**Background**

Mines change the tyres of their haul trucks with a wheel loader and a clamp attachment, because the tyres are too heavy and too dangerous to handle with slings. We supply such tyre handlers, fit each one to the loader that the customer's mine already has, and hand it over ready for work. We need about 40 a year.

**Goals**

- Take off, carry, turn and refit tyres of up to 7,000 kg, with diameters from 1,500 to 3,000 mm.
- Roll the held tyre at least 25° each way about the loader's fore-and-aft line, to match it to the wheel hub.
- Turn a tyre from upright to flat, and right over. Half a turn takes 15 s at most, also when the tyre is gripped 100 mm off its centre.
- Stop a tyre that stands on the ground from falling back toward the cab, up to a lean of 20°.
- Keep hold of the tyre if oil pressure, a hose or the current fails.

**Constraints**

- The loader is of the 50 t class and lifts 12 t at its pins, attachment included, so the attachment may weigh 5,000 kg. The steady pull at the tilt pin may reach 500 kN.
- Loader interface: pins of 100 mm; two booms 150 mm wide, 1,187 mm between centres; a tilt link 140 mm wide in the middle, its pin 600 mm above the lift pins.
- Supply: 100 to 150 L/min at 200 bar through ISO 16028 flat-face couplers (size 25 for pressure and return, size 10 for a leak line), and 24 V.
- Closed for travel: at most 2,900 mm wide, 3,900 mm long and 1,600 mm high.
- Outdoor work in mud, dust and rain. Daily care is greasing only, and the operator works by sight from the cab.

The designer's answer:

**What the tyre asks for**

The tyre weighs 7,000 × 9.81 = 68.7 kN, or 34.3 kN on each side. I take a grip coefficient of 0.6 for steel teeth on tread, so each side must press with 34.3 / 0.6 = 57 kN. This must hold at every diameter.

**1. Parallelogram arms keep the two pads facing each other**

The tyre turns over about a line through both pads, so the pads must stay on one axis from 1,500 to 3,000 mm.

- *Single-pivot arms* have fewer joints. At 2,585 mm from pivot to pad, 750 mm of travel tilts each pad by 17°. The two axes then no longer line up, and the tyre cannot turn.
- *Arms on sliding beams* stay parallel, but each slide carries about 34.3 kN × 2.5 m = 86 kN m through wear pads in mud.
- *Two links per arm* stay parallel on greased pins. I choose these.

The links are 1,320 mm between pins, and the pins stand 510 mm apart. A swing of 51° moves each pad by 1,320 × sin 51° = 1,026 mm, so the opening runs from 1,350 to 3,400 mm. Links of 1,100 mm would need 69°. Their centre lines would then close to 510 × cos 69° = 183 mm, which leaves 64 mm between link faces for a cylinder barrel of 146 mm.

**2. The clamp cylinder lies on the diagonal**

It pushes from the outer body pin to the inner hand pin, and passes through a notch in each link. Pad force is cylinder force × 510 / cylinder length. With a 125 mm bore at 175 bar the cylinder gives 215 kN, so each pad gets:

- 79 kN on a 1,500 mm tyre (length 1,388 mm), 1.38 times the need;
- 102 kN on a 3,000 mm tyre;
- 112 kN fully open.

A 100 mm bore would give 51 kN on the smallest tyre, less than the 57 it needs. At 30° of roll, if both locked cylinders share the side load, the upper pad keeps 79 − 17 = 62 kN and needs 50. For a load held by friction alone the trade asks for twice the need, so the clamp cylinders must grow until the pads press a 1,500 mm tyre with 2 × 50 + 17 = 117 kN. The notches in the links must grow with them; their room there, and whether bushes and pads bear the load, have to be checked. The 117 kN leaves out the twist of a tyre gripped 100 mm off centre, 6.9 / 2 = 3.4 kN m on each pad. The teeth's grip under weight and twist together has to be worked out before the bore is chosen, and may ask for more. A flow divider keeps the arms in step. The price is that there is no side shift.

**3. Roll: a plain ring and one cylinder**

A toothed ring with a motor could roll without end, but the brief needs 25° each way, and open teeth fill with mud. A sealed four-point ball ring of 922 mm carries the body. The tyre loads it with 68.7 × 2.8 = 192 kN m against a rating of 450, which leaves room for the arms' weight and for shocks.

The line through the pads crosses the roll axis, so the tyre loads the roll drive only when it is gripped off centre: 68.7 × 0.1 × sin 30° = 3.4 kN m. A 90/50 cylinder above the ring pulls with 88 kN on a lever of at least 520 mm, or just over 45 kN m at its weaker end. Its stroke ends are the stops at ±30°.

**4. Pads that turn and bite**

A crank and cylinder loses its lever near half a turn. An enclosed worm slewing drive turns without end and locks itself.

- *Need:* 68.7 kN × 0.1 m = 6.9 kN m for both pads.
- *Torque:* the two 160 cm³ motors run in series, so each sees about 100 bar and gives 255 N m. Times 62, at an assumed overall efficiency of one third, that is 5.3 kN m a pad, 10.6 together.
- *Speed:* 25 L/min gives 156 rpm, and about 14°/s at the pad after leakage. Half a turn takes 13 s.
- *Bearing:* 34.3 kN at 263 mm is 9 kN m, against 35 allowed.

Three toothed rings of 450 HB wear steel stand 55, 46 and 40 mm above the pad's face. These steps follow the curve of a 3,000 mm tyre within 1 mm.

**5. A bar on each hand stops the fall toward the cab**

Each bar is 860 mm long and swings in above the hand, until it meets the tyre's side. A 63 mm cylinder held at 180 bar resists with 56 kN. With the bar fully in, its lever is 177 mm, so the tip holds 56 × 177 / 860 = 11.5 kN. The pair holds 23 kN, 400 mm above the pads' axis. A 3,000 mm tyre that stands on the ground and leans back by 20° needs 68.7 × 1.5 × sin 20° / 1.9 = 19 kN there. In mid swing each bar holds 14.5 kN, which puts about 240 MPa into the bar just beyond the cylinder's lug. That is close enough to the yield of 355 that the lug runs out with a 300 mm radius.

**6. Boxes of plate, bored after welding**

At 40 machines a year I cut S355 plate by laser and weld boxes; the plates round the arm pins, with their bosses, are of S690QL. Castings of this size would need large patterns for few pours. Welding distorts, so every bearing face is machined afterwards:

- the bosses on each pin line are faced and bored in line;
- both seats of the roll ring, and the drives' seats, are milled last.

The inner link is loaded most, with the arm fully open. Clamping pulls it with 112 × (1,320 + 1,265 / cos 51°) / 510 = 731 kN, half on its upper eye and half on its lower. The tyre's moment on the arm is 34.3 × 2.1 = 72 kN m. The eyes are 492 mm apart, so half of that moment adds 73 kN. On two bronze bushes of 70 × 54 mm, 440 kN is 58 MPa. That is high, but the joints hardly turn while a tyre is gripped. The stronger clamping makes it 731 × 117 / 79 / 2 + 73 = 614 kN, or 81 MPa, and the bronze has yet to be checked for that. Every link eye lies between two plates, so the 42CrMo4 pins work in double shear. A bolted flag keeps each pin.

**7. Oil, current and hoses**

An inlet valve on the frame passes 25 L/min on and returns the rest. Pressure, return, drain and harness run through the middle of the roll ring to the body, where a manifold carries five solenoid valves. Hoses slide in rings at the arm roots, where their bows give the length that open arms take. Twin counterbalance valves sit directly on all five cylinders, so a burst hose does not release the tyre.

**Making**

- Plate parts: laser cut; bent or rolled where needed; welded in jigs.
- Body ring: flame cut. Frame ring: plasma cut. Both are milled after welding.
- Bosses, hubs, bushes and pins: turned. Pins are induction hardened and ground.
- Manifold: drilled from six sides and plated.
- Bought: slewing ring, pad drives, motors, cylinders, valves, relay box, hose fittings.

**Assembly and service**

1. Bolt the slewing ring to the frame, sling the body on, and bolt it from behind through the frame's opening.
2. Fit the inlet valve, roll cylinder and flow divider.
3. Set the inner link, clamp cylinder and outer link into the body, and drop the pins in from above.
4. Build each hand on the bench: drive, flange, pad, motor, port plate with its hoses, then bar and cylinder. Sling it on and pin it.
5. Fit hose clamps, relay box and valve bank, lay the hoses and close the clamps on them, then fit the hood and the front cover.

A worn pad comes off with six bolts, reached through the drive's bore.

**Check against the brief**

| Target | Verdict |
|---|---|
| 7,000 kg | Grip not yet enough: 1.38 times the need at the smallest tyre, about 1.2 when it is rolled 30°, both before the twist of an off-centre tyre, and it must be 2; structure to be proof loaded |
| 1,500 to 3,000 mm | Met: opens 1,350 to 3,400 mm |
| Roll 25° each way | Met: 30° |
| Half a turn in 15 s, 100 mm off centre | 13 s and 10.6 against 6.9 kN m by calculation; efficiency to be tested |
| Lean of 20° toward the cab | Met by calculation: 19 kN needed, 23 kN at the bars' tips |
| Hold on failure | Holding valves and self-locking worms; to be tested |
| 5,000 kg | Nominal 4,200 kg; the sum of the pieces is nearer 4,500, and the larger clamp cylinders add about 2 × 88 × 0.48 = 85, so weigh the first one |
| Tilt pin 500 kN | About 450 kN, estimated, and 6.9 / 0.6 = 11.5 more if the tyre's centre lies 100 mm ahead of the pads; to be tested |
| Loader pins and links | Booms and link met: gaps of 154 and 144 mm for 150 and 140, booms 1,187 mm apart, tilt pin 600 mm up. The bores are drawn at 100 mm like the pins, so their play has to be set before release |
| Oil and 24 V supply | Met: inlet valve takes 150 L/min and passes on the 25 needed; 200 bar system; couplers of sizes 25 and 10; 24 V coils |
| Size closed | Met: about 2,580 mm over the hose bows (2,900 allowed), 3,520 long (3,900), 1,420 high (1,600) |
| Mud, dust, rain; greasing only | Sealed bearings and greased pins; to be tested |
| Work by sight from the cab | Not shown yet: the view of pads and bars past the body has to be checked on the loader's cab drawing |

Weak spots, which I accept unless they stand among the open points:

- I estimate 275 MPa in the links' necks, and 320 to 360 MPa at the edges of the most loaded bores. In S355 that would be at yield locally. The stronger clamping raises it by up to 117 / 79 = 1.48, to 407 MPa in the necks and 533 at the bores. So the links' flanges, cheeks and ties, the body's deck and shelves, the hands' flanges and clevis plates, and the bosses in them are of S690QL, with preheated welds. That leaves 690 / 533 = 1.29 to yield in the plates, but 630 / 533 = 1.18 in the link and cylinder bosses, because this steel is weaker when over 100 mm thick. It needs strain gauges at the proof load. Welds in it tire as soon as in S355, so how many grips they last has to be worked out.
- The links rely on plug welds that fill their slots.
- The in-line boring needs a large boring mill.
- A smaller loader can use the attachment only with light tyres. A heavy one could tip it, so I make the bracket only for loaders of the 50 t class.

Open points:

- Clamp cylinders: no release before the pads' grip under twist is worked out, the cylinders and their notches are resized for it, which the model below does not show yet, and bushes, pads and the stresses above checked at that force.
- Welds of the links and bores: no release before their life is known.
- Bores for the loader's pins: no release before their play is set.
- View from the cab: no release before it is checked on the loader's cab drawing.

design.py (build123d, millimetres) builds the pieces and their assembly, and ends with product, the parts list, where each made piece names the folder of its shop programs. Its other words: bodies: what moves as one, the first standing still; joins: how the copies of a body hold; joints: a tree, each at 0 in the pose drawn; loops: pins that close a linkage; couples: gears, screws, belts and cables; cables: drawn only; order: each copy with the way it comes from, and how far; show: about six seconds of the product at work; stands: false if it is held, hung or bolted down; mounted: what a wall, door or bench holds; part_of: the larger machine; carries: the load of its use; yearly: how many are made in a year; spec: the ratings, loads, sizes and flows of such a product; drives: what moves each axis; tools: tool points with their payload; tolerances: datums, sizes and fits that matter, by piece. Part 1 of 4:

FILE: design.py
"""Two-arm hydraulic tire handler for a wheel loader, rated 7,000 kg."""

import math
from collections import defaultdict, namedtuple

from build123d import *


# ------------------------------------------------------------------ sizes
# Plate stock
T3, T6, T10, T13, T16, T19, T25, T32, T51 = 3.04, 6.35, 9.53, 12.7, 15.88, 19.05, 25.4, 31.75, 50.8
FIT_UP = 0.4  # play of a boss, tab or spigot in the cut hole that it is welded into
PILOT_PLAY = 0.3  # on the diameter of a pilot that centres a slewing ring until its bolts hold it

# Axes. Frame and body are measured from the roll axis, on the body's back face.
AXIS_Z = 555
ROLL_RANGE, ARM_RANGE = 30, 51
BAR_STOWED, BAR_SET = -17, 73  # the stowed bar clears the largest tire
INNER_PIN_X, PIN_SPACING, BODY_PIN_Y, LINK_LENGTH = 630, 510, -115, 1320
OUTER_PIN_X = INNER_PIN_X + PIN_SPACING

# Arm pivots: each link boss lies between two plates
PIN_BORE, PIN_PLAY = 70, 0.3
BOSS_D, PIVOT_BOSS_LENGTH = 110, 40
OUTER_Z = 352  # outer face of the deck and of the clevis plates
FORK_Z0, FORK_Z1 = 180, 312  # boss faces on both sides of a link boss
CYLINDER_EYE_Z = 46  # boss faces on both sides of a cylinder eye
BUSH_D, BUSH_PRESS, BUSH_LENGTH, BUSH_FLANGE_D, BUSH_FLANGE = 80, 0.09, 54, 100, 4  # 1 of end play at each flange
LINK_BOSS_Z0, LINK_BOSS_Z1 = FORK_Z0 + 5, FORK_Z1 - 5
LINK_COLLAR_D, NIPPLE_SEAT = 136, 12  # the collar stiffens the eye, and spaces flange and cheek
LEAD_IN = 1
Pin = namedtuple("Pin", "d length spigot head")  # length below the flag, spigot diameter and height
Flag = namedtuple("Flag", "radius tail tail_radius hole thickness")
ARM_PIN, ARM_FLAG = Pin(PIN_BORE - PIN_PLAY, 2 * OUTER_Z - 2, 60, 16), Flag(45, 85, 22, 17.5, T10)
ROLL_BORE, BAR_BORE = 40, 25
ROLL_PIN, ROLL_FLAG = Pin(ROLL_BORE - PIN_PLAY, 116, 32, 10), Flag(30, 65, 18, 11, T6)
BAR_PIN, BAR_FLAG = Pin(BAR_BORE - PIN_PLAY, 92, 18, 10), Flag(22, 45, 13, 9, T6)
BRACKET_PIN = BAR_PIN._replace(length=56)
GREASE_WAY, GREASE_DEPTH, NIPPLE_THREAD = 7.5, 70, 8  # in the roll pins

# Roll bearing
SLEW_OUTER, SLEW_RACE, SLEW_BORE, SLEW_HEIGHT, SLEW_STEP = 922, 800, 678, 100, 10
SLEW_OUTER_CIRCLE, SLEW_INNER_CIRCLE, SLEW_BOLTS = 878, 722, 24
SLEW_BOLT_START, SLEW_THREAD, SLEW_NIPPLE_Z, SLEW_NIPPLE_START = 7.5, 34, 50, 45
FRAME_SEAT, BODY_SEAT = 26, 45  # height of the two seats, which are milled flat within 0.15 after all welding; what stays beside each is its pilot
FRAME_RING_D, BODY_RING_D, BODY_RING_BORE = 960, 790, 640
TOOLING_HOLE, TOOLING_EDGE = 6.6, 8  # such holes set a piece in its fixture
FRAME_Y = BODY_SEAT + SLEW_HEIGHT + FRAME_SEAT
FRAME_BACK = FRAME_Y + T25

# Rear frame
FRAME_HALF, FRAME_TOP, FRAME_OPENING = 745, 580, 790
FRAME_WINDOW = [(190, 470, 8), (400, 470, 20), (400, 425, 20), (245, 425, 20)]
BEAM_Z, BEAM_HALF, BEAM_DEPTH, BEAM_MIDDLE, UPPER_BEAM_END, LOWER_BEAM_END = 475, 720, 280, 200, 65, 190
# Pin-on bracket, made to order, and only for wheel loaders of the 50 t class; drawn for one that lifts 12 t. With the rated tire its pins carry 11.4 t and 270 kN m,
# and the tilt pin pulls with 450 kN. The pins belong to the loader, and their flags bolt to the keeper blocks
CARRIER_PIN_Y, CARRIER_PIN_Z, CARRIER_BORE, CARRIER_EYE = 450, 300, 100, 135
CARRIER_BOSS_D, CARRIER_BOSS_LENGTH, BOOM_WIDTH, TILT_LINK_WIDTH, BOOM_SPACING = 150, 57, 150, 140, 1187
CARRIER_PLAY = 4  # side play of each boom and of the tilt link between their bosses
LIFT_LUG_X = [(BOOM_SPACING + s * (BOOM_WIDTH + CARRIER_PLAY + CARRIER_BOSS_LENGTH)) / 2 for s in (-1, 1)]
TILT_LUG_X = (TILT_LINK_WIDTH + CARRIER_PLAY + CARRIER_BOSS_LENGTH) / 2
KEEPER_REACH, KEEPER_D, KEEPER_THREAD = 125, 56, 20
INLET_X, SOCKET_X, BEAM_PORT_Y = -340, -150, 110
INLET, INLET_PORT_X, INLET_COUPLER_X = (180, 100, 70), 46, 60
INLET_SCREWS = [(x, y) for x in (-80, 80) for y in (-22, 22)]
EAR_PIN, EAR_RADIUS, EAR_X0 = (602, 807), 58, 515
LUG_PIN, LUG_RADIUS, LUG_X0, LUG_X1 = (-992, 661), 48, -1170, -850
ROLL_Y, ROLL_GAP = 80, 62  # plane of the roll cylinder, and room between its lugs
BALL_EYE_WIDTH, BALL_SPACER_D = 44, 52  # its eyes tilt on spherical bearings, between spacer rings
SHELF_Y0, APRON_HEIGHT, GUSSET_DEPTH = 15, 220, 135

# Body
BODY_HALF, LAYER_HALF, BODY_FRONT, BODY_OPENING = 1195, 1215, -200, 260
DECK_Z, SHELF_Z = OUTER_Z - T25 / 2, 160
RIB_X, WALL_HALF, BODY_WALL = 535, 555, T25
# The wall runs on past the inner pins, between the shelves and as a finger along each edge, and ends where the edges carry little
WING_X, WING_TAPER, FINGER_X, FINGER_ROOT = 740, 160, 1060, 50
LAYER_TAB_X, LAYER_TAB = 960, 80  # tabs set each deck and shelf in the back
END_RIB_X, END_RIB = 1182, (40, 90)
CREST_FOOT, CREST_HALF, CREST_Z, COVER_TOP = 330, 185, 495, 366
COVER_BOLTS = [(x, z) for x in (-385, 385) for z in (-215, 0, 215)]
Tube = namedtuple("Tube", "d wall length")
HOSE_RING = Tube(101.6, T6, 28)
RING_PLACES, RING_Z = [(540, -148), (955, -148), (955, -45)], OUTER_Z + HOSE_RING.d / 2
SUPPLY_HOLE, CLAMP_DECK_HOLE, CLAMP_SHELF_HOLE, RIB_HOLE = (185, -105), (450, -85), (365, -90), (-75, -65)

# Links
LINK_CORE, LINK_EYE, LINK_FLANGE_Z, CHEEK_Z, LINK_RIB_X = 100, 76, 290, 190, 209
WEB_HALF, WEB_Z, WEB_SLOT_Z = 535, 278, 155
LINK_RIB = T25  # wider than the webs' slots, so that it backs them whole and they are plug welded from wall to wall
LINK_FACE = LINK_CORE / 2 + T10
TOP_CLAMP_X, SIDE_CLAMP_X, CLAMP_PITCH = 330, 145, 68

# Hand, measured from its inner pin: x outward, -y forward
HAND_Z = 173
HAND_CLEAR = HAND_Z - T16
ROOT_X0, ROOT_X1, ROOT_Y, ROOT_CORNER_Y, ROOT_BACK = -85, 600, -120, -150, 75
INNER_WALL_X, OUTER_WALL_X, LEDGE, WALL_RADIUS = 240, 460, 10, 40
WALL_BEND_Y, WALL_END_Y, FLARE_Y, POCKET_Y = -580, -895, -515, -1105
DRIVE_X, DRIVE_BACK_Y, PAD_Y, NOSE_X = 306, -825, -1265, 405
DRIVE_FACE, DRIVE_HOLE = DRIVE_X + T19, 120
DRIVE_SEAT_D, DRIVE_RECESS = 332, 2  # milled flat after welding; its rim centres the drive
DRIVE_TOP, DRIVE_CHIN, LIFTING_EYE = 291, 199, (-1192, 345)
RAMP_FOOT_Y, RAMP_ANGLE = -545, 20
RAMP_LENGTH = (ROOT_Y - RAMP_FOOT_Y) / math.cos(math.radians(RAMP_ANGLE))
RAMP_INNER = [(INNER_WALL_X - 6, RAMP_FOOT_Y + 14), (ROOT_X0 + 2, ROOT_CORNER_Y - 6.5)]  # outer faces of the ramp's sides
RAMP_OUTER = [(OUTER_WALL_X + 4, RAMP_FOOT_Y + 14), (ROOT_X1 - 8, ROOT_Y - 3)]
CHEEK_X, CHEEK_END_Y, ROOT_SIDE_END_Y, HAND_RIB_Z = 586, -22, -40, 55
DIAPHRAGM_Y = (-605, -705)  # at the wall's bend, and under the post
GUARD_WIDTH, GUARD_RADIUS = 90, 22
GUARD_PATH = [(-852, 178), (-944, 278), (-1438, 278), (-1484, 173), (-1486, 50)]  # middle of the strip
INNER_WALL_PATH = [(ROOT_X0 + T13 + 5.5, ROOT_CORNER_Y + 17), (INNER_WALL_X + T13 / 2, WALL_BEND_Y), (INNER_WALL_X + T13 / 2, WALL_END_Y)]
HOSE_HOLE_Y, HOSE_HOLE_D, ROOT_HOSE_HOLE = -795, 70, (540, 0)
PORT_CENTRE, PORT_SIZE = (-782, 19), (185, 138)
HOSE_RELIEF_D = 110  # in the drive plate's rear edge, where the motor's hoses cross the hand
PORT_BOLTS = [(x, y) for x in (-78, 0, 78) for y in (-56, 0, 56) if x or y]
PORT_HOLES = [(-10, 26), (-38, 0), (0, -26)]
HAND_CLAMP = (-425, -25)

# Pad drive and pad, measured inward from the drive's seat
DRIVE_HEIGHT, DRIVE_CASE, DRIVE_INNER_CIRCLE, DRIVE_OUTER_CIRCLE, DRIVE_RATIO = 108, 172, 175, 270, 62
WORM_OFFSET, WORM_Z, WORM_FRONT, WORM_BACK = 185, 50, -100, 155
DRIVE_RING_BORE, WORM_NIPPLES, RACE_NIPPLE_Z = 220, [(50, 42), (112, 65)], 45  # nipples: along the worm, and above its axis
MOTOR_BOLT_PITCH, MOTOR_PILOT, MOTOR_SHAFT = 106.4, 82.55, 25  # SAE A two-bolt flange
MOTOR_PORTS, MOTOR_PORT_FACE, MOTOR_HOSE_DROP = [(19, 50), (-19, 50), (0, 118)], 58, 35
PAD_FLANGE_D, PAD_FLANGE, PAD_SPIGOT, HUB_D, HUB_LENGTH, PAD_D = 320, 20, 4, 165.1, 64, 438
# The flange is bolted to the drive first. The pad then goes onto its pilot and dowels, and is bolted through the drive's bore
HUB_PILOT_D, HUB_PILOT, HUB_CIRCLE, HUB_BOLT, HUB_THREAD, RIB_GAP = 30, 12, 78, 16, 24, 2
DOWEL_CIRCLE, DOWEL_D, DOWEL_LENGTH, HUB_TURN = 124, 20, 40, 45  # the dowels stand between the ribs' welds
DOWEL_HOLE = DOWEL_D + 0.24  # a drill of 51/64 inch
Teeth = namedtuple("Teeth", "outside thickness count valley tip")
OUTER_TEETH, MIDDLE_TEETH = Teeth(PAD_D, T13, 10, 47, 71), Teeth(276, T13, 8, 20, 46)
INNER_TEETH = Teeth(124, T6, 5, 20, 40)  # thinner, so that it rolls this tight
TOOTH_LAND = 0.6  # degrees, each side of a tip
HUB_Z = DRIVE_HEIGHT + PAD_FLANGE
PAD_BACK, PAD_TURN = HUB_Z + HUB_LENGTH, -18

# Fall-back bar
POST, POST_D, POST_TOP, POST_NECK = (390, -717), 76.2, 345, 68
POST_BORE, POST_JOURNAL, POST_SOCKET, POST_PRESS, JOURNAL_PLAY = 44.45, 55, 100, 0.06, 0.2  # a pin without a shoulder, pressed into the post
BAR_ANGLE, BAR_LENGTH, BAR_HALF, BAR_Z0, BAR_HEIGHT, BAR_WEB_Y = 147, 860, 35, OUTER_Z + T13 - T10, 92, 20
BAR_Z = BAR_Z0 + BAR_HEIGHT / 2
BAR_HUB_D, BAR_BUSH_D, BAR_BUSH_PRESS, BAR_BUSH_FLANGE, BAR_BUSH_LENGTH, CAP_D = 73, 61, 0.07, 3, 35, 72
BAR_ROD_PIN, BAR_BASE_PIN = (209, -76), (432, 12)
BAR_LUG_BLEND = 300  # where the cylinder's lug runs out into the flange's rear edge
BRACKET_BACK, BRACKET_GAP = 30, 30
BRACKET_TOP = BAR_Z + BRACKET_GAP / 2 + T13

# Valve bank, on the body
MANIFOLD, MANIFOLD_Y, MANIFOLD_TOP = (290, 100, 80), -90, 630
STATIONS = [-94, -47, 0, 47, 94]  # left bar, roll, pads, clamp, right bar
VALVE_SCREWS = [(-15.5, -21.5), (-16.25, 19), (16.25, 19), (15.5, -21.5)]  # ISO 4401-03 mounting face
VALVE_PT, VALVE_AB, VALVE_WAY = 10.4, 8.75, 7  # its ports, clockwise from above: A toward the closer screws (-y), T at -x, B, P at +x
GALLERY_Y, UPPER_LEVEL, LOWER_LEVEL = 30, -24, -58  # pressure and A above, return and B below
GALLERY_D, DRAIN_Y, DRAIN_LEVEL = 16, -20, -41  # the motors' drains have a gallery of their own
RELIEF_X, DRAIN_X, SPACER_PLACES = 23.5, 121, [(-132, -22), (132, -22)]
STAND_BOLTS = [(x, y) for x in (-70.5, 70.5) for y in (-28, 4)]
STAND_HALF, STAND_LEG_X, STAND_TOP = 105, 94, MANIFOLD_TOP - MANIFOLD[2]
HOOD, HOOD_TOP, HOOD_RADIUS, HOOD_HOLE = (320, 224, 95), 100, 4, 50
HOOD_SPACER, HOOD_HOLE_Y, HOOD_SCREW_HOLE = Tube(19.05, 4.76, HOOD_TOP - T3), -25, 9
HOOD_BACK_FLANGE, HOOD_BACK_SCREWS = 45, [(86, -20), (86, -82)]  # in each end, as (y, z)
HOOD_BACK_THREAD, HOOD_BACK_HOLE = 6, 6.6
RELAY_SCREWS, DIVIDER_PLACE, DIVIDER_SCREWS = [(-65, 0), (65, 0)], (275, -90), [(0, -32), (0, 32)]
HOLDING_SCREWS = [(x, y) for x in (-25, 25) for y in (-22, 22)]
VALVE_SEAT, SEAT_PORT_X, FEED_FOOT_X, FEED_TUBE_D, FEED_BORE, PISTON_RELIEF = (146, 60), 12, 64, 10, 6, 10  # on each cylinder
PORT, SUPPLY_PORT, COUPLER_PORT, SMALL_PORT = 18, 22, 33, 10  # ISO 9974 ports
FINE_PITCH = {PORT: 1.5, SUPPLY_PORT: 1.5, COUPLER_PORT: 2, SMALL_PORT: 1}
HOSE_END_LENGTH, ELBOW_REACH, ELBOW_NECK, LONG_NECK, SUPPLY_NECK = 58, 48, 34, 60, 40
BULKHEAD_TAIL, SWIVEL_THREAD, SWIVEL_LENGTH, SOCKET_TAIL, RELAY_BOX = 45, 10, 52, 32, (104, 70, 75)
PLUG_LENGTH, VALVE_SOCKET = 14, Plane((0, 13, 69), z_dir=(0, 1, 0))  # keyed plugs in their sockets
LEAD_SOCKETS, HARNESS_SOCKET = [Plane((x * 0.4, 15, RELAY_BOX[2])) for x in STATIONS], Plane((-15, -RELAY_BOX[1] / 2, 55), z_dir=(0, -1, 0))
UNLOADER_SOCKET, INLET_SOCKET = Plane((-15, -RELAY_BOX[1] / 2, 25), z_dir=(0, -1, 0)), Plane((INLET[0] / 2 + 40, 0, 55))
HOSE_D, SUPPLY_D, HARNESS_D, LEAD_D = 19, 22, 12, 6
CLAMP_HEIGHT, CLAMP_HOLES = 37, 16.5  # DIN 3015-3 twin clamp

# Grease nipple DIN 71412 A
GREASE_NIPPLE_D = 10  # thread, major diameter
GREASE_NIPPLE_DEEP = 5.5  # length of the thread
GREASE_NIPPLE_AF = 11  # hexagon, across flats
GREASE_NIPPLE_BODY = 3  # height of the hexagon
GREASE_NIPPLE_ANGLE = 0  # the head's lean from the thread's axis
GREASE_NIPPLE_Z = 3  # height at which the head's axis leaves the thread's
GREASE_NIPPLE_OUT = 0  # along the head's axis to its foot
GREASE_NIPPLE_HEAD = 6.5  # diameter of the head's bead, which the coupler grips


def turned(point, degrees):
    """A point in the plane, turned about the origin."""
    c, s = math.cos(math.radians(degrees)), math.sin(math.radians(degrees))
    return point[0] * c - point[1] * s, point[0] * s + point[1] * c


def circle_of(diameter, count, start=0):
    return [turned((diameter / 2, 0), start + 360 * k / count) for k in range(count)]


def bar_rod_pin(swing):
    x, y = turned(BAR_ROD_PIN, BAR_ANGLE + swing)
    return POST[0] + x, POST[1] + y


def ram(pin_distances, drawn, **sizes):
    """A cylinder whose stroke ends are the ends of its axis."""
    return Ram(closed=min(pin_distances), stroke=max(pin_distances) - min(pin_distances), drawn=drawn, **sizes)


Ram = namedtuple("Ram", "closed stroke drawn bore rod tube pin eye width base_width start reach gland piston valve seat feed upright")
ROLL_RAM = ram([math.dist(turned(LUG_PIN, a), EAR_PIN) for a in (-ROLL_RANGE, ROLL_RANGE)], math.dist(LUG_PIN, EAR_PIN),
               bore=90, rod=50, tube=102, pin=ROLL_BORE, eye=80, width=60, base_width=60, start=100, reach=75, gland=70, piston=70, valve=570,
               seat=61, feed=73, upright=False)
CLAMP_RAM = ram([math.dist((PIN_SPACING, 0), turned((0, -LINK_LENGTH), a)) for a in (0, ARM_RANGE)], math.hypot(PIN_SPACING, LINK_LENGTH),
                bore=125, rod=70, tube=146, pin=PIN_BORE, eye=124, width=90, base_width=90, start=95, reach=125, gland=100, piston=110, valve=470,
                seat=83, feed=95, upright=True)
BAR_RAM = ram([math.dist(BAR_BASE_PIN, bar_rod_pin(a)) for a in (BAR_STOWED, BAR_SET)], math.dist(BAR_BASE_PIN, bar_rod_pin(0)),
              bore=63, rod=35, tube=74, pin=BAR_BORE, eye=48, width=71, base_width=BRACKET_GAP - 2, start=48, reach=80, gland=45, piston=40,
              valve=295, seat=64, feed=54, upright=True)

# Holes that are drilled after cutting, as (x, y, diameter, kind), in each piece's own coordinates
Drilled = namedtuple("Drilled", "x y d kind")  # kind: "plain", "tap", "fine" (tapped, fine pitch), "ream" or "bore"


def drilled(places, d, kind="plain"):
    return [Drilled(x, y, d, kind) for x, y in places]


BODY_PINS = [(s * x, BODY_PIN_Y) for s in (1, -1) for x in (INNER_PIN_X, OUTER_PIN_X)]
HAND_PINS = [(0, 0), (PIN_SPACING, 0)]
SLEW_OUTER_BOLTS, SLEW_INNER_BOLTS = (circle_of(d, SLEW_BOLTS, SLEW_BOLT_START) for d in (SLEW_OUTER_CIRCLE, SLEW_INNER_CIRCLE))
DRIVE_BOLTS, PAD_BOLTS = circle_of(DRIVE_INNER_CIRCLE, 16, 11.25), circle_of(DRIVE_OUTER_CIRCLE, 16, 11.25)
HUB_BOLTS, DOWELS = circle_of(HUB_CIRCLE, 6, 30), circle_of(DOWEL_CIRCLE, 2)
LUG_EYE = (CARRIER_PIN_Y - FRAME_BACK, -CARRIER_PIN_Z)
CLAMP_PAIR = (-CLAMP_PITCH / 2, CLAMP_PITCH / 2)
FRAME_HOLES = drilled(SLEW_OUTER_BOLTS, 22)
FRAME_RING_TOOLING = drilled(circle_of(FRAME_RING_D - 2 * TOOLING_EDGE, 4), TOOLING_HOLE)
BODY_RING_TOOLING = drilled(circle_of(BODY_RING_BORE + 2 * TOOLING_EDGE, 4), TOOLING_HOLE)
DRIVE_TOOLING = drilled([(-860, -100), (-860, 100), (-1150, HAND_Z - T16 / 2)], TOOLING_HOLE)  # the hand's box and flange cover them
BEAM_HOLES = drilled([(INLET_X + x, BEAM_PORT_Y + y) for x, y in INLET_SCREWS], 8, "tap") + drilled([(SOCKET_X, BEAM_PORT_Y)], SUPPLY_PORT, "fine")
CARRIER_LUG_HOLES = drilled([(LUG_EYE[0] - KEEPER_REACH, LUG_EYE[1])], KEEPER_THREAD, "tap")
KEEPER_HOLES = drilled([(0, 0)], KEEPER_THREAD, "tap")
ROLL_EYE = drilled([(0, 0)], ROLL_BORE, "bore")
ROLL_LUG_HOLES = ROLL_EYE + drilled([(0, -ROLL_FLAG.tail)], 10, "tap")
BODY_RING_HOLES = drilled(SLEW_INNER_BOLTS, 20, "tap")
BODY_BACK_HOLES = drilled([(DIVIDER_PLACE[0] + x, DIVIDER_PLACE[1] + y) for x, y in DIVIDER_SCREWS], 8, "tap")
DECK_HOLES = (drilled([(s * x, BODY_PIN_Y) for s in (1, -1) for x in (INNER_PIN_X + ARM_FLAG.tail, OUTER_PIN_X - ARM_FLAG.tail)], 16, "tap")
              + drilled([(x, MANIFOLD_Y + y) for x, y in RELAY_SCREWS], 8, "tap"))
BODY_WALL_HOLES = drilled(COVER_BOLTS, 12, "tap")
TOP_FLANGE_HOLES = drilled([(-TOP_CLAMP_X, 0), (TOP_CLAMP_X, 0)], 8, "tap")
OUTER_WEB_HOLES = drilled([(x, z) for x in (-SIDE_CLAMP_X, SIDE_CLAMP_X) for z in CLAMP_PAIR], 8, "tap")
CLEVIS_HOLES = drilled([(x, -ARM_FLAG.tail) for x, y in HAND_PINS], 16, "tap")
OUTER_WALL_HOLES = drilled([(PORT_CENTRE[0] + x, PORT_CENTRE[1] + y) for x, y in PORT_BOLTS] + [(HAND_CLAMP[0], HAND_CLAMP[1] + z)
                                                                                                for z in CLAMP_PAIR], 8, "tap")
DRIVE_PLATE_HOLES = drilled([(PAD_Y + x, y) for x, y in DRIVE_BOLTS], 17.5)
PORT_PLATE_HOLES = drilled(PORT_BOLTS, 9) + drilled(PORT_HOLES, PORT, "fine")
PAD_FLANGE_HOLES = drilled(PAD_BOLTS + HUB_BOLTS, 17.5) + drilled(DOWELS, DOWEL_HOLE)
HUB_DOWEL_HOLES = drilled(DOWELS, DOWEL_D, "ream")
BAR_FLAG_TAIL = (BAR_ROD_PIN[0], BAR_ROD_PIN[1] + BAR_FLAG.tail)
BAR_FLANGE_HOLES = drilled([BAR_ROD_PIN], BAR_BORE, "ream") + drilled([BAR_FLAG_TAIL], 8, "tap")
BRACKET_HOLES = drilled([(0, 0)], BAR_BORE, "ream") + drilled([(-BAR_FLAG.tail, 0)], 8, "tap")

# ------------------------------------------------------------------ sketch helpers
STANDING = (Align.CENTER, Align.CENTER, Align.MIN)
HANGING = (Align.CENTER, Align.CENTER, Align.MAX)


def outline(*corners):
    """A face through corners (x, y), or (x, y, radius) where the corner is rounded."""
    points, runs = [Vector(c[0], c[1]) for c in corners], []
    for k, (corner, at) in enumerate(zip(corners, points)):
        if len(corner) == 2 or not corner[2]:
            runs.append([at])
            continue
        back, on = (points[k - 1] - at).normalized(), (points[(k + 1) % len(points)] - at).normalized()
        half = math.acos(back.dot(on)) / 2
        leg = corner[2] / math.tan(half)
        runs.append([at + back * leg, at + (back + on).normalized() * (corner[2] / math.sin(half) - corner[2]), at + on * leg])
    edges = []
    for run, following in zip(runs, runs[1:] + runs[:1]):
        if len(run) == 3:
            edges.append(Edge.make_three_point_arc(*run))
        if (run[-1] - following[0]).length > 1e-6:
            edges.append(Edge.make_line(run[-1], following[0]))
    face = Face(Wire(edges))
    return face if face.normal_at().Z > 0 else -face


def panel(x0, x1, y0, y1, radius=0):
    return outline((x0, y0, radius), (x1, y0, radius), (x1, y1, radius), (x0, y1, radius))


def tangent(point, centre, radius, side):
    """Where the line from a point touches a circle; side 1 keeps the circle on its right."""
    away = (point[0] - centre[0], point[1] - centre[1])
    far = math.hypot(*away)
    x, y = turned((away[0] * radius / far, away[1] * radius / far), -side * math.degrees(math.acos(radius / far)))
    return centre[0] + x, centre[1] + y


def lug(first, last, centre, radius, *rest):
    """A face that rises from its first corner, clockwise round an eye, and down to its last."""
    rise, fall = tangent(first, centre, radius, 1), tangent(last, centre, radius, -1)
    a, b = (Vector(*rise) - Vector(*first[:2])).normalized(), (Vector(*fall) - Vector(*last[:2])).normalized()
    apex = Vector(*centre) + (a + b).normalized() * (radius / math.sin(math.acos(a.dot(b)) / 2))
    return outline(first, (apex.X, apex.Y, radius), last, *rest)


def bent(path, thickness, radius):
    """The section of a plate that is bent along a path through its middle."""
    points, sides = [Vector(*p) for p in path], ([], [])
    for k, at in enumerate(points):
        before = (at - points[k - 1]).normalized() if k else (points[1] - at).normalized()
        after = (points[k + 1] - at).normalized() if k + 1 < len(points) else before
        across = Vector(0, 0, 1).cross(before + after).normalized()
        reach, turn = thickness / 2 / across.dot(Vector(0, 0, 1).cross(before)), before.cross(after).Z
        for side, row in zip((1, -1), sides):
            corner = at + across * reach * side
            row.append((corner.X, corner.Y, 0 if abs(turn) < 1e-6 else radius if turn * side > 0 else radius + thickness))
    return outline(*sides[0], *reversed(sides[1]))


def cut_circles(places, diameter):
    with Locations(*places):
        Circle(diameter / 2, mode=Mode.SUBTRACT)


def through_holes(holes):
    for d in sorted({hole.d for hole in holes}):
        with Locations(*[(hole.x, hole.y) for hole in holes if hole.d == d]):
            Hole(d / 2)


def plate(sketch, thickness, holes=()):
    """A plate, even about its middle plane, with its drilled holes."""
    with BuildPart() as part:
        extrude(sketch.sketch, amount=thickness / 2, both=True)
        through_holes(holes)
    return part.part


def plain_plate(face, thickness, holes=()):
    with BuildSketch() as sketch:
        add(face)
    return plate(sketch, thickness, holes)


def ring_plate(outside, inside, thickness, holes=()):
    with BuildSketch() as sketch:
        Circle(outside / 2)
        Circle(inside / 2, mode=Mode.SUBTRACT)
    return plate(sketch, thickness, holes)


def tube(d, wall, length):
    with BuildPart() as part:
        Cylinder(d / 2, length, align=STANDING)
        Hole(d / 2 - wall)
    return part.part


def revolved(profile):
    """A turned piece, from its half section (radius, height)."""
    with BuildPart() as part:
        with BuildSketch(Plane.XZ):
            add(outline(*profile))
        revolve(axis=Axis.Z)
    return part.part


def sleeve(outside, bore, length, collar=(), c=LEAD_IN):
    """The half section of a sleeve whose four edges are chamfered."""
    r, b = outside / 2, bore / 2
    return [(b + c, 0), (r - c, 0), (r, c), *collar, (r, length - c), (r - c, length), (b + c, length), (b, length - c), (b, c)]


def ramp_z(y):
    """Height of the ramp's underside above the hand's flange."""
    return (y - RAMP_FOOT_Y) * math.tan(math.radians(RAMP_ANGLE))


# ------------------------------------------------------------------ rear frame
def make_frame_plate():
    with BuildSketch() as sketch:
        add(outline((-FRAME_HALF, -AXIS_Z, 35), (FRAME_HALF, -AXIS_Z, 35), (FRAME_HALF, FRAME_TOP), (-FRAME_HALF, FRAME_TOP, 35)))
        cut_circles([(0, 0)], FRAME_OPENING)  # way in for the inner bolts and the hoses
        for s in (1, -1):
            add(outline(*[(s * x, z, r) for x, z, r in FRAME_WINDOW]), mode=Mode.SUBTRACT)
    return plate(sketch, T25, FRAME_HOLES)


def bearing_ring(edge, pilot, rim, seat, height):
    """The half section of a ring whose seat runs from its edge to its pilot; radii, and heights from the welded face."""
    lead = math.copysign(LEAD_IN, rim - pilot)
    return [(edge, 0), (rim, 0), (rim, height), (pilot + lead, height), (pilot, height - LEAD_IN), (pilot, seat), (edge, seat)]


FRAME_RING = (SLEW_RACE / 2, (SLEW_OUTER + PILOT_PLAY) / 2, FRAME_RING_D / 2, FRAME_SEAT, T32)
BODY_RING = (BODY_RING_D / 2, (SLEW_BORE - PILOT_PLAY) / 2, BODY_RING_BORE / 2, BODY_SEAT, T51)


def make_frame_ring():
    with BuildPart() as ring:
        add(revolved(bearing_ring(*FRAME_RING)))
        through_holes(FRAME_HOLES + FRAME_RING_TOOLING)
    return ring.part


def frame_beam(end_depth, holes=()):
    """Deep in the middle, where the roll bearing and the tilt lugs load it."""
    half = [(BEAM_HALF, 0, 0), (BEAM_HALF, end_depth, 10), (BEAM_MIDDLE, BEAM_DEPTH, 300)]
    return plain_plate(outline(*half, *[(-x, y, r) for x, y, r in reversed(half)]), T19, holes)


def make_upper_frame_beam():
    return frame_beam(UPPER_BEAM_END, BEAM_HOLES)


def make_lower_frame_beam():
    return frame_beam(LOWER_BEAM_END)


def carrier_lug(rise, *tail):
    with BuildSketch() as sketch:
        add(lug(rise, (LOWER_BEAM_END - 10, -BEAM_Z), LUG_EYE, CARRIER_EYE, (0, -BEAM_Z), (0, BEAM_Z), *tail))
        cut_circles([LUG_EYE], CARRIER_BOSS_D + FIT_UP)
    return plate(sketch, T25, CARRIER_LUG_HOLES)


def make_lift_lug():
    return carrier_lug((150, 60, 200), (UPPER_BEAM_END - 5, BEAM_Z))


def make_tilt_lug():  # spans the frame's opening from beam to beam
    return carrier_lug((100, BEAM_Z))


CARRIER_BOSS = sleeve(CARRIER_BOSS_D, CARRIER_BORE, CARRIER_BOSS_LENGTH)


def make_carrier_boss():  # bored in line after welding
    return revolved(CARRIER_BOSS)


def make_keeper_block():  # level with its boss, and tapped together with its lug
    with BuildSketch() as sketch:
        Circle(KEEPER_D / 2)
    return plate(sketch, T16, KEEPER_HOLES)


EAR_FOOT = FRAME_TOP + T19 - EAR_PIN[1]
EAR_LEFT, EAR_RIGHT = (EAR_X0 + 8 - EAR_PIN[0], EAR_FOOT), (FRAME_HALF + 5 - EAR_PIN[0], EAR_FOOT)
EAR_SHOULDER = tangent(EAR_RIGHT, (0, 0), EAR_RADIUS, -1)


def ear_plate(holes):
    return plain_plate(lug(EAR_LEFT, EAR_RIGHT, (0, 0), EAR_RADIUS), T25, holes)


def make_front_ear_plate():
    return ear_plate(ROLL_EYE)


def make_rear_ear_plate():
    return ear_plate(ROLL_LUG_HOLES)


def make_ear_shelf():
    return plain_plate(panel(EAR_X0, FRAME_HALF + 15, SHELF_Y0, FRAME_BACK, 6), T19)


def make_ear_strip():
    return plain_plate(panel(12, math.dist(EAR_RIGHT, EAR_SHOULDER), -ROLL_GAP / 2, ROLL_GAP / 2), T10)


def make_ear_apron():
    return plain_plate(panel(EAR_X0, FRAME_HALF + 5, -APRON_HEIGHT, 0), T13)


def make_shelf_gusset():
    return plain_plate(outline((0, 0), (GUSSET_DEPTH, 0), (GUSSET_DEPTH, -110), (30, -APRON_HEIGHT), (0, -APRON_HEIGHT)), T13)


def make_pivot_boss():  # the bosses of one pin are tacked on a mandrel, and faced and bored in line after welding
    return revolved(PIVOT_BOSS)


def make_cylinder_boss():
    return revolved(CYLINDER_BOSS)


PIVOT_BOSS, CYLINDER_BOSS = sleeve(BOSS_D, PIN_BORE, PIVOT_BOSS_LENGTH), sleeve(BOSS_D, PIN_BORE, FORK_Z0 - CYLINDER_EYE_Z)


# ------------------------------------------------------------------ body
def make_body_back():
    crest = [(CREST_FOOT, OUTER_Z, 30), (CREST_HALF, 430, 30), (-CREST_HALF, 430, 30), (-CREST_FOOT, OUTER_Z, 30)]
    upper = [(BODY_HALF, OUTER_Z, 15), *crest, (-BODY_HALF, OUTER_Z, 15)]
    with BuildSketch() as sketch:
        add(outline(*upper, *[(-x, -z, r) for x, z, r in upper]))
        cut_circles([(0, 0)], BODY_OPENING)
        with Locations(*[(s * LAYER_TAB_X, z) for s in (1, -1) for z in (DECK_Z, SHELF_Z, -SHELF_Z, -DECK_Z)]):
            Rectangle(LAYER_TAB + FIT_UP, T25 + FIT_UP, mode=Mode.SUBTRACT)
    return plate(sketch, T25, BODY_BACK_HOLES)


def make_body_ring():
    with BuildPart() as ring:
        add(revolved(bearing_ring(*BODY_RING)))
        with Locations(*[(x, y, BODY_SEAT) for x, y in SLEW_INNER_BOLTS]):
            Hole(BODY_RING_HOLES[0].d / 2, SLEW_THREAD)
        through_holes(BODY_RING_TOOLING)
    return ring.part


def body_layer(clamp_hole, holes=()):
    with BuildSketch() as sketch:
        # The tab stops short in its slot, and the rest takes a plug weld.
        tab = [(LAYER_TAB_X + s * LAYER_TAB / 2, y, 0) for s, y in ((-1, -T25), (-1, -T10), (1, -T10), (1, -T25))]
        half = [*tab, (BODY_HALF, -T25, 0), (LAYER_HALF, -90, 60), (LAYER_HALF, BODY_FRONT, 50)]
        add(outline(*half, *[(-x, y, r) for x, y, r in reversed(half)]))
        cut_circles(BODY_PINS, BOSS_D + FIT_UP)
        cut_circles([SUPPLY_HOLE, (-SUPPLY_HOLE[0], SUPPLY_HOLE[1]), clamp_hole], 80)
    return plate(sketch, T25, holes)


def make_body_deck():
    return body_layer(CLAMP_DECK_HOLE, DECK_HOLES)


def make_body_shelf():
    return body_layer(CLAMP_SHELF_HOLE)


def make_body_middle_rib():
    with BuildSketch() as sketch:
        add(panel(BODY_FRONT, -T25, T25 / 2 - SHELF_Z, SHELF_Z - T25 / 2))
        with Locations(RIB_HOLE):
            SlotOverall(130, 64, rotation=90, mode=Mode.SUBTRACT)
    return plate(sketch, T13)


def make_body_outer_rib():
    return plain_plate(panel(BODY_FRONT, -T25, SHELF_Z + T25 / 2, OUTER_Z - T25), T13)


def make_body_wall():
    with BuildSketch() as sketch:
        root, shelf = WALL_HALF - 5, (SHELF_Z + T25 / 2, SHELF_Z - T25 / 2)
        quarter = [(FINGER_X, OUTER_Z, 5), (FINGER_X, OUTER_Z - T25, 5), (root, OUTER_Z - T25, FINGER_ROOT), (root, shelf[0], FINGER_ROOT),
                   (FINGER_X, shelf[0], 5), (FINGER_X, shelf[1], 5), (WING_X + WING_TAPER, shelf[1], 200), (WING_X, 70, 60)]
        half = quarter + [(x, -z, r) for x, z, r in reversed(quarter)]
        add(outline(*half, *[(-x, -z, r) for x, z, r in half]))
        add(panel(-340, 340, -140, 110, 60), mode=Mode.SUBTRACT)  # hand holes, behind the cover
        add(panel(-250, 250, 210, 290, 38), mode=Mode.SUBTRACT)
    return plate(sketch, BODY_WALL, BODY_WALL_HOLES)


def make_body_end_rib():
    depth, height = END_RIB
    return plain_plate(outline((0, 0), (-depth, 0), (-depth, height, 8), (0, height)), T19)


def make_front_cover():
    half = [(WALL_HALF, -OUTER_Z, 15), (WALL_HALF, COVER_TOP, 15), (CREST_FOOT, COVER_TOP, 30), (CREST_HALF, CREST_Z, 30)]
    with BuildSketch() as sketch:
        add(outline(*half, *[(-x, z, r) for x, z, r in reversed(half)]))
        cut_circles(COVER_BOLTS, 14)
    return plate(sketch, T6)


def make_roll_lug():
    foot = OUTER_Z - LUG_PIN[1]
    return plain_plate(lug((LUG_X0 - LUG_PIN[0], foot), (LUG_X1 - LUG_PIN[0], foot), (0, 0), LUG_RADIUS), T25, ROLL_LUG_HOLES)


def make_lug_shelf():
    return plain_plate(outline((LUG_X0 - 15, 0), (LUG_X1 + 15, 0), (LUG_X1 + 15, 150, 10), (LUG_X0 - 15, 150, 10)), T25)


def make_hose_ring():
    return tube(*HOSE_RING)


def make_stand_leg():
    return plain_plate(panel(-MANIFOLD[1] / 2, MANIFOLD[1] / 2, OUTER_Z, STAND_TOP - T6), T10)


def make_stand_top():
    with BuildSketch() as sketch:
        RectangleRounded(2 * STAND_HALF, MANIFOLD[1], 4)
        cut_circles(STAND_BOLTS, 11)
        cut_circles([(RELIEF_X, GALLERY_Y)], 27)
    return plate(sketch, T6)


# ------------------------------------------------------------------ arm links
def link_eye(x, way):
    """The corners of a link's eye at x, and of its blend into the strap, which lies toward -way."""
    neck = (LINK_LENGTH / 2 - WEB_HALF, LINK_CORE / 2)
    touch = tangent(neck, (0, 0), LINK_EYE, -1)
    shoulder = LINK_EYE * (LINK_EYE - touch[1]) / touch[0]
    side = [(x - way * neck[0], neck[1]), (x - way * shoulder, LINK_EYE, LINK_EYE), (x + way * LINK_EYE, LINK_EYE, LINK_EYE)]
    return [(a, -way * b, *r) for a, b, *r in side] + [(a, way * b, *r) for a, b, *r in reversed(side)]


def link_flange(holes=()):
    with BuildSketch() as sketch:
        add(outline(*link_eye(LINK_LENGTH / 2, 1), *link_eye(-LINK_LENGTH / 2, -1)))
        cut_circles([(-LINK_LENGTH / 2, 0), (LINK_LENGTH / 2, 0)], BOSS_D + FIT_UP)
    return plate(sketch, T19, holes)


def make_link_flange():
    return link_flange()


def make_link_top_flange():
    return link_flange(TOP_FLANGE_HOLES)


def make_link_cheek():
    with BuildSketch() as sketch:
        add(outline((LINK_RIB_X + LINK_RIB / 2, -LINK_CORE / 2), *link_eye(LINK_LENGTH / 2, 1), (LINK_RIB_X + LINK_RIB / 2, LINK_CORE / 2)))
        cut_circles([(LINK_LENGTH / 2, 0)], BOSS_D + FIT_UP)
    return plate(sketch, T25)


def make_link_tie():  # joins flange and cheek at the neck
    return plain_plate(panel(WEB_HALF - 78, (LINK_LENGTH - LINK_COLLAR_D) / 2, CHEEK_Z + T25, LINK_FLANGE_Z - T19), T25)


def make_link_rib():
    with BuildSketch() as sketch:
        add(panel(-LINK_CORE / 2, LINK_CORE / 2, T19 - LINK_FLANGE_Z, LINK_FLANGE_Z - T19))
        cut_circles([(0, 0)], 40)
        cut_circles([(0, T19 - LINK_FLANGE_Z)], 30)  # drain
    return plate(sketch, LINK_RIB)


def web_end(way, mouth, floor, depth):
    """The corners of one end of a web, with its notch."""
    half = [(WEB_HALF, WEB_Z, 20), (WEB_HALF, mouth, 15), (WEB_HALF - depth, floor, 30)]
    return [(way * x, -way * z, r) for x, z, r in half] + [(way * x, way * z, r) for x, z, r in reversed(half)]


def face_web(holes=()):
    with BuildSketch() as sketch:
        add(outline(*web_end(1, 155, 105, 100), *web_end(-1, 155, 105, 100)))
        with GridLocations(2 * LINK_RIB_X, 2 * WEB_SLOT_Z, 2, 2):  # plug welds to the ribs
            SlotOverall(78, 20, rotation=90, mode=Mode.SUBTRACT)
    return plate(sketch, T10, holes)


def make_inner_link_web():
    return face_web()


def make_outer_link_web():
    return face_web(OUTER_WEB_HOLES)


def make_notched_link_web():  # faces the clamp cylinder, which passes through the deep notch
    with BuildSketch() as sketch:
        add(outline(*web_end(1, 186, 186, 140), *web_end(-1, 155, 135, 280)))
        with GridLocations(2 * LINK_RIB_X, 2 * WEB_SLOT_Z, 2, 2):
            SlotOverall(78, 20, rotation=90, mode=Mode.SUBTRACT)
    return plate(sketch, T10)


LINK_BOSS_LENGTH = LINK_BOSS_Z1 - LINK_BOSS_Z0
COLLAR_Z0, COLLAR_Z1 = CHEEK_Z + T25 - LINK_BOSS_Z0, LINK_FLANGE_Z - T19 - LINK_BOSS_Z0
LINK_COLLAR = [(BOSS_D / 2, COLLAR_Z0), (LINK_COLLAR_D / 2, COLLAR_Z0), (LINK_COLLAR_D / 2, COLLAR_Z1), (BOSS_D / 2, COLLAR_Z1)]
LINK_BOSS, NIPPLE_Z = sleeve(BOSS_D, BUSH_D, LINK_BOSS_LENGTH, LINK_COLLAR), LINK_BOSS_LENGTH / 2


def greased_sleeve(profile, height):
    outside, bore = max(r for r, z in profile), min(r for r, z in profile)
    with BuildPart() as boss:
        add(revolved(profile))
        with Locations(Plane((outside, 0, height), z_dir=(1, 0, 0))):  # grease nipple M10 x 1, between the two bushes
            Hole(SMALL_PORT / 2, NIPPLE_SEAT)
            Hole((SMALL_PORT - FINE_PITCH[SMALL_PORT]) / 2, outside - bore + 2)
    return boss.part


def make_link_boss():
    return greased_sleeve(LINK_BOSS, NIPPLE_Z)


def flanged_bush(bore, outside, length, flange_d, flange):
    """The half section of a bush whose flange lies above z = 0."""
    b, r, f, c = bore / 2, outside / 2, flange_d / 2, LEAD_IN
    return [(b + c, flange - length), (r - c / 2, flange - length), (r, flange - length + 2 * c), (r, 0), (f, 0), (f, flange), (b + c, flange),
            (b, flange - c), (b, flange - length + c)]


LINK_BUSH = flanged_bush(PIN_BORE, BUSH_D + BUSH_PRESS, BUSH_LENGTH, BUSH_FLANGE_D, BUSH_FLANGE)
BAR_BUSH = flanged_bush(POST_JOURNAL, BAR_BUSH_D + BAR_BUSH_PRESS, BAR_BUSH_LENGTH, POST_NECK, BAR_BUSH_FLANGE)


def make_link_bush():
    return revolved(LINK_BUSH)


def pin_profile(pin):
    """The half section of a pin whose flag rests on z = 0."""
    r, s = pin.d / 2, pin.spigot / 2
    return [(0, -pin.length), (r - 2, -pin.length), (r, 4 - pin.length), (r, 0), (s, 0), (s, pin.head - 1), (s - 1, pin.head), (0, pin.head)]


def make_arm_pin():
    return revolved(pin_profile(ARM_PIN))


def make_bar_pin():
    return revolved(pin_profile(BAR_PIN))


def make_bracket_pin():
    return revolved(pin_profile(BRACKET_PIN))


GREASE_CROSS_Z = -T25 - ROLL_GAP / 2


def make_roll_pin():
    with BuildPart() as pin:
        add(revolved(pin_profile(ROLL_PIN)))
        with Locations((0, 0, ROLL_PIN.head)):
            Hole(SMALL_PORT / 2, NIPPLE_THREAD)
            Hole(GREASE_WAY / 2, GREASE_DEPTH)
        with Locations(Plane((ROLL_PIN.d / 2, 0, GREASE_CROSS_Z), z_dir=(1, 0, 0))):
            Hole(GREASE_WAY / 2)
    return pin.part


def pin_flag(flag, pin):
    lean = math.degrees(math.asin((flag.radius - flag.tail_radius) / flag.tail))
    (x0, y0), (x1, y1) = turned((0, flag.radius), -lean), turned((0, flag.tail_radius), -lean)
    with BuildSketch() as sketch:
        with BuildLine():
            ThreePointArc((x0, y0), (-flag.radius, 0), (x0, -y0))
            Line((x0, -y0), (flag.tail + x1, -y1))
            ThreePointArc((flag.tail + x1, -y1), (flag.tail + flag.tail_radius, 0), (flag.tail + x1, y1))
            Line((flag.tail + x1, y1), (x0, y0))
        make_face()
        cut_circles([(0, 0)], pin.spigot + FIT_UP)
        cut_circles([(flag.tail, 0)], flag.hole)
    return plate(sketch, flag.thickness)


def make_arm_pin_flag():
    return pin_flag(ARM_FLAG, ARM_PIN)


def make_roll_pin_flag():
    return pin_flag(ROLL_FLAG, ROLL_PIN)


def make_bar_pin_flag():
    return pin_flag(BAR_FLAG, BAR_PIN)


# ------------------------------------------------------------------ hand
def make_hand_flange():
    inner, outer, root = INNER_WALL_X - LEDGE, OUTER_WALL_X + LEDGE, ROOT_X0 + T13
    with BuildSketch() as sketch:
        add(outline((DRIVE_FACE, PAD_Y), (NOSE_X, PAD_Y), (outer, POCKET_Y - 25, 20), (outer, FLARE_Y - 30, 60), (ROOT_X1, ROOT_Y - 10, 30),
                    (ROOT_X1, ROOT_BACK, 25),
                    (root, ROOT_BACK, 60), (root, ROOT_CORNER_Y), (ROOT_X0, ROOT_CORNER_Y), (ROOT_X0 - 4, ROOT_CORNER_Y - 12),
                    (inner, WALL_BEND_Y - 8, 40), (inner, WALL_END_Y - LEDGE),
                    (DRIVE_X - FIT_UP, WALL_END_Y - LEDGE), (DRIVE_X - FIT_UP, DRIVE_BACK_Y), (DRIVE_FACE, DRIVE_BACK_Y)))
        cut_circles(HAND_PINS, BOSS_D + FIT_UP)
        cut_circles([(300, -250)], 20)  # vent and drain
    return plate(sketch, T16)


def make_hand_inner_wall():
    with BuildPart() as wall:
        with BuildSketch():
            add(bent(INNER_WALL_PATH, T13, WALL_RADIUS))
        extrude(amount=HAND_CLEAR, both=True)
        with Locations(Plane((INNER_WALL_X, HOSE_HOLE_Y, 0), z_dir=(-1, 0, 0))):
            Hole(HOSE_HOLE_D / 2, T13)
    return wall.part

def make_hand_outer_wall():
    with BuildSketch() as sketch:
        add(panel(POCKET_Y, ROOT_Y, -HAND_CLEAR, HAND_CLEAR))
        with Locations(PORT_CENTRE):
            RectangleRounded(124, 80, 12, mode=Mode.SUBTRACT)
    return plate(sketch, T13, OUTER_WALL_HOLES)


def make_hand_root_wall():
    with BuildSketch() as sketch:
        add(panel(ROOT_X0 + T13, ROOT_X1 - 6, -HAND_CLEAR, HAND_CLEAR))
        with Locations(ROOT_HOSE_HOLE):
            SlotOverall(92, 70, rotation=90, mode=Mode.SUBTRACT)
    return plate(sketch, T13)


def make_hand_root_rib():
    with BuildSketch() as sketch:
        add(panel(ROOT_X0 + T13, CHEEK_X + T10, HAND_Z, OUTER_Z - T25))
        cut_circles([(PIN_SPACING / 2, HAND_Z), (PIN_SPACING / 2, OUTER_Z - T25)], 40)  # vent and drain
    return plate(sketch, T13)


def make_hand_root_side():
    top, slope = OUTER_Z - T25, HAND_Z + ramp_z(ROOT_CORNER_Y)
    half = [(ROOT_CORNER_Y, slope), (RAMP_FOOT_Y + (top - HAND_Z) / math.tan(math.radians(RAMP_ANGLE)), top), (ROOT_SIDE_END_Y, top),
            (ROOT_SIDE_END_Y, 184, 10), (25, 172, 12), (25, 80, 10), (-45, 55, 15)]
    return plain_plate(outline(*half, *[(y, -z, *r) for y, z, *r in reversed(half)]), T13)


def make_hand_root_cheek():
    return plain_plate(panel(ROOT_Y + T13, CHEEK_END_Y, HAND_Z, OUTER_Z - T25), T10)


def make_hand_clevis_plate():
    with BuildSketch() as sketch:
        add(outline((ROOT_X0 - 6, ROOT_Y), (ROOT_X1, ROOT_Y), (ROOT_X1, ROOT_BACK, 45), (ROOT_X0 - 6, ROOT_BACK, 45)))
        cut_circles(HAND_PINS, BOSS_D + FIT_UP)
    return plate(sketch, T25, CLEVIS_HOLES)


def make_hand_ramp():
    corner = (ROOT_CORNER_Y - RAMP_FOOT_Y) / math.cos(math.radians(RAMP_ANGLE))
    return plain_plate(outline((INNER_WALL_X, 0), (OUTER_WALL_X + 4, 0), (ROOT_X1, RAMP_LENGTH), (ROOT_X0 - 6, RAMP_LENGTH), (ROOT_X0 - 6, corner)),
                       T16)


def ramp_side(face):
    length = math.dist(*face)
    return plain_plate(outline((0, 0), (length, 0), (length, ramp_z(face[1][1])), (0, ramp_z(face[0][1]))), T10)


def make_ramp_inner_side():
    return ramp_side(RAMP_INNER)


def make_ramp_outer_side():
    return ramp_side(RAMP_OUTER)


def make_hand_rib():
    return plain_plate(outline((0, 0), (118, 0), (118, -12), (12, -95), (0, -95)), T10)


def make_pocket_wall():
    return plain_plate(panel(DRIVE_FACE, OUTER_WALL_X - T13, -HAND_CLEAR, HAND_CLEAR), T13)


def make_hand_bulkhead():
    return plain_plate(panel(INNER_WALL_X + T13, DRIVE_X, -HAND_CLEAR, HAND_CLEAR), T13)


def make_hand_diaphragm():
    inner, outer = INNER_WALL_X + T13, OUTER_WALL_X - T13
    with BuildSketch() as sketch:
        add(panel(inner, outer, -HAND_CLEAR, HAND_CLEAR))
        cut_circles([((inner + outer) / 2, -HAND_CLEAR)], 30)  # drain
    return plate(sketch, T13)


def drive_blank():
    eye_y, eye_z = LIFTING_EYE
    front, heel = (PAD_Y - 234, 40), (PAD_Y + 150, -HAND_Z)
    with BuildSketch() as sketch:
        add(outline((DRIVE_BACK_Y, -HAND_Z), (DRIVE_BACK_Y, 205, 20), (DRIVE_BACK_Y - 105, DRIVE_TOP, 15), (eye_y + 72, DRIVE_TOP, 35),
                    (eye_y, eye_z + 98, 42), (eye_y - 72, DRIVE_TOP, 35),
                    (PAD_Y - 182, DRIVE_TOP, 25), (PAD_Y - 232, 175, 60), (*front, 120), tangent(front, (PAD_Y, 0), DRIVE_CHIN, -1),
                    tangent(heel, (PAD_Y, 0), DRIVE_CHIN, 1), heel))
        with Locations((PAD_Y, 0)):
            Circle(DRIVE_CHIN)
        cut_circles([LIFTING_EYE], 48)
        cut_circles([(PAD_Y, 0)], DRIVE_HOLE)
        cut_circles([(HOSE_HOLE_Y, PORT_CENTRE[1])], HOSE_RELIEF_D)
    return plate(sketch, T19, DRIVE_PLATE_HOLES + DRIVE_TOOLING)


def drive_plate(inner_face):
    """The drive's seat lies in the face that looks inward: -1 for the underside, 1 for the top."""
    with BuildPart() as part:
        add(drive_blank())
        with Locations(Plane((PAD_Y, 0, inner_face * T19 / 2), z_dir=(0, 0, inner_face))):
            Hole((DRIVE_SEAT_D + PILOT_PLAY) / 2, DRIVE_RECESS)
    return part.part


def make_right_drive_plate():
    return drive_plate(-1)


def make_left_drive_plate():
    return drive_plate(1)


def make_hand_nose():
    with BuildPart() as nose:
        with BuildSketch():
            Circle(HAND_Z)
            Circle(HAND_CLEAR, mode=Mode.SUBTRACT)
            split(bisect_by=Plane.YZ, keep=Keep.BOTTOM)
        extrude(amount=(NOSE_X - DRIVE_FACE) / 2, both=True)
    return nose.part


def make_drive_guard():
    with BuildPart() as guard:
        with BuildSketch():
            add(bent(GUARD_PATH, T10, GUARD_RADIUS))
        extrude(amount=GUARD_WIDTH / 2, both=True)
    return guard.part


def make_port_plate():
    return plain_plate(panel(-PORT_SIZE[0] / 2, PORT_SIZE[0] / 2, -PORT_SIZE[1] / 2, PORT_SIZE[1] / 2, 8), T13, PORT_PLATE_HOLES)


# ------------------------------------------------------------------ pad
SPIGOT_R, PILOT_R = (DRIVE_RING_BORE - 0.1) / 2, (HUB_PILOT_D - 0.1) / 2
PAD_FLANGE_PROFILE = [(HUB_PILOT_D / 2, -PAD_SPIGOT), (SPIGOT_R - LEAD_IN, -PAD_SPIGOT), (SPIGOT_R, LEAD_IN - PAD_SPIGOT), (SPIGOT_R, 0),
                      (PAD_FLANGE_D / 2, 0), (PAD_FLANGE_D / 2, PAD_FLANGE), (HUB_PILOT_D / 2 + LEAD_IN, PAD_FLANGE),
                      (HUB_PILOT_D / 2, PAD_FLANGE - LEAD_IN)]
PAD_HUB = [(0, -HUB_PILOT), (PILOT_R - LEAD_IN, -HUB_PILOT), (PILOT_R, LEAD_IN - HUB_PILOT), (PILOT_R, 0), (HUB_D / 2, 0), (HUB_D / 2, HUB_LENGTH),
           (0, HUB_LENGTH)]


def make_pad_flange():
    with BuildPart() as flange:
        add(revolved(PAD_FLANGE_PROFILE))
        through_holes(PAD_FLANGE_HOLES)
    return flange.part


def make_pad_hub():
    with BuildPart() as hub:
        add(revolved(PAD_HUB))
        with Locations(*HUB_BOLTS):
            Cylinder(HUB_BOLT / 2, HUB_THREAD, align=STANDING, mode=Mode.SUBTRACT)
        through_holes(HUB_DOWEL_HOLES)
    return hub.part


def make_pad_disc():
    with BuildSketch() as sketch:
        Circle(PAD_D / 2 - OUTER_TEETH.thickness - FIT_UP / 2)
    return plate(sketch, T16)


def make_pad_rib():
    return plain_plate(outline((HUB_D / 2, RIB_GAP), (PAD_FLANGE_D / 2 - 12, RIB_GAP), (PAD_D / 2 - 14, HUB_LENGTH - 6),
                               (PAD_D / 2 - 14, HUB_LENGTH), (HUB_D / 2, HUB_LENGTH)), T13)


def serrated_ring(teeth):
    """A toothed strip, rolled to a ring, whose seam lies in a valley on +x."""
    outside, pitch = teeth.outside / 2, 360 / teeth.count
    with BuildPart(mode=Mode.PRIVATE) as notch:
        for angle, floor in ((TOOTH_LAND - pitch / 2, teeth.tip), (0, teeth.valley), (pitch / 2 - TOOTH_LAND, teeth.tip)):
            with BuildSketch(Plane.XZ.rotated((0, 0, angle))):
                add(panel(outside - teeth.thickness - 4, outside + 8, floor, teeth.tip + 5))
        loft(ruled=True)
    with BuildPart() as ring:
        Cylinder(outside, teeth.tip, align=STANDING)
        Hole(outside - teeth.thickness)
        with PolarLocations(0, teeth.count):
            add(notch.part, mode=Mode.SUBTRACT)
    return ring.part


def make_outer_tooth_ring():
    return serrated_ring(OUTER_TEETH)


def make_middle_tooth_ring():
    return serrated_ring(MIDDLE_TEETH)


def make_inner_tooth_ring():
    return serrated_ring(INNER_TEETH)


# ------------------------------------------------------------------ fall-back bar
POST_SEAT = BAR_Z0 - BAR_BUSH_FLANGE - HAND_Z
POST_HEIGHT = POST_SEAT + BAR_HEIGHT + 2 * BAR_BUSH_FLANGE + 0.5
CAP_THREAD, POST_THREAD, POST_FLOOR = 12, 24, POST_SEAT - POST_SOCKET
POST_PROFILE = [(POST_BORE / 2, 0), (POST_D / 2, 0), (POST_D / 2, POST_TOP - HAND_Z - 2), (POST_D / 2 - 2, POST_TOP - HAND_Z),
                (POST_NECK / 2, POST_TOP - HAND_Z), (POST_NECK / 2, POST_SEAT), (POST_JOURNAL / 2 + LEAD_IN, POST_SEAT),
                (POST_JOURNAL / 2, POST_SEAT - LEAD_IN), (POST_JOURNAL / 2, POST_FLOOR), (POST_BORE / 2, POST_FLOOR)]
JOURNAL_R, SHANK_R = (POST_JOURNAL - JOURNAL_PLAY) / 2, (POST_JOURNAL + POST_PRESS) / 2
POST_PIN = [(0, POST_FLOOR), (SHANK_R - LEAD_IN, POST_FLOOR), (SHANK_R, POST_FLOOR + 4), (SHANK_R, POST_SEAT - 4), (JOURNAL_R, POST_SEAT - 1),
            (JOURNAL_R, POST_HEIGHT - LEAD_IN), (JOURNAL_R - LEAD_IN, POST_HEIGHT), (0, POST_HEIGHT)]
BAR_HUB = sleeve(BAR_HUB_D, BAR_BUSH_D, BAR_HEIGHT)
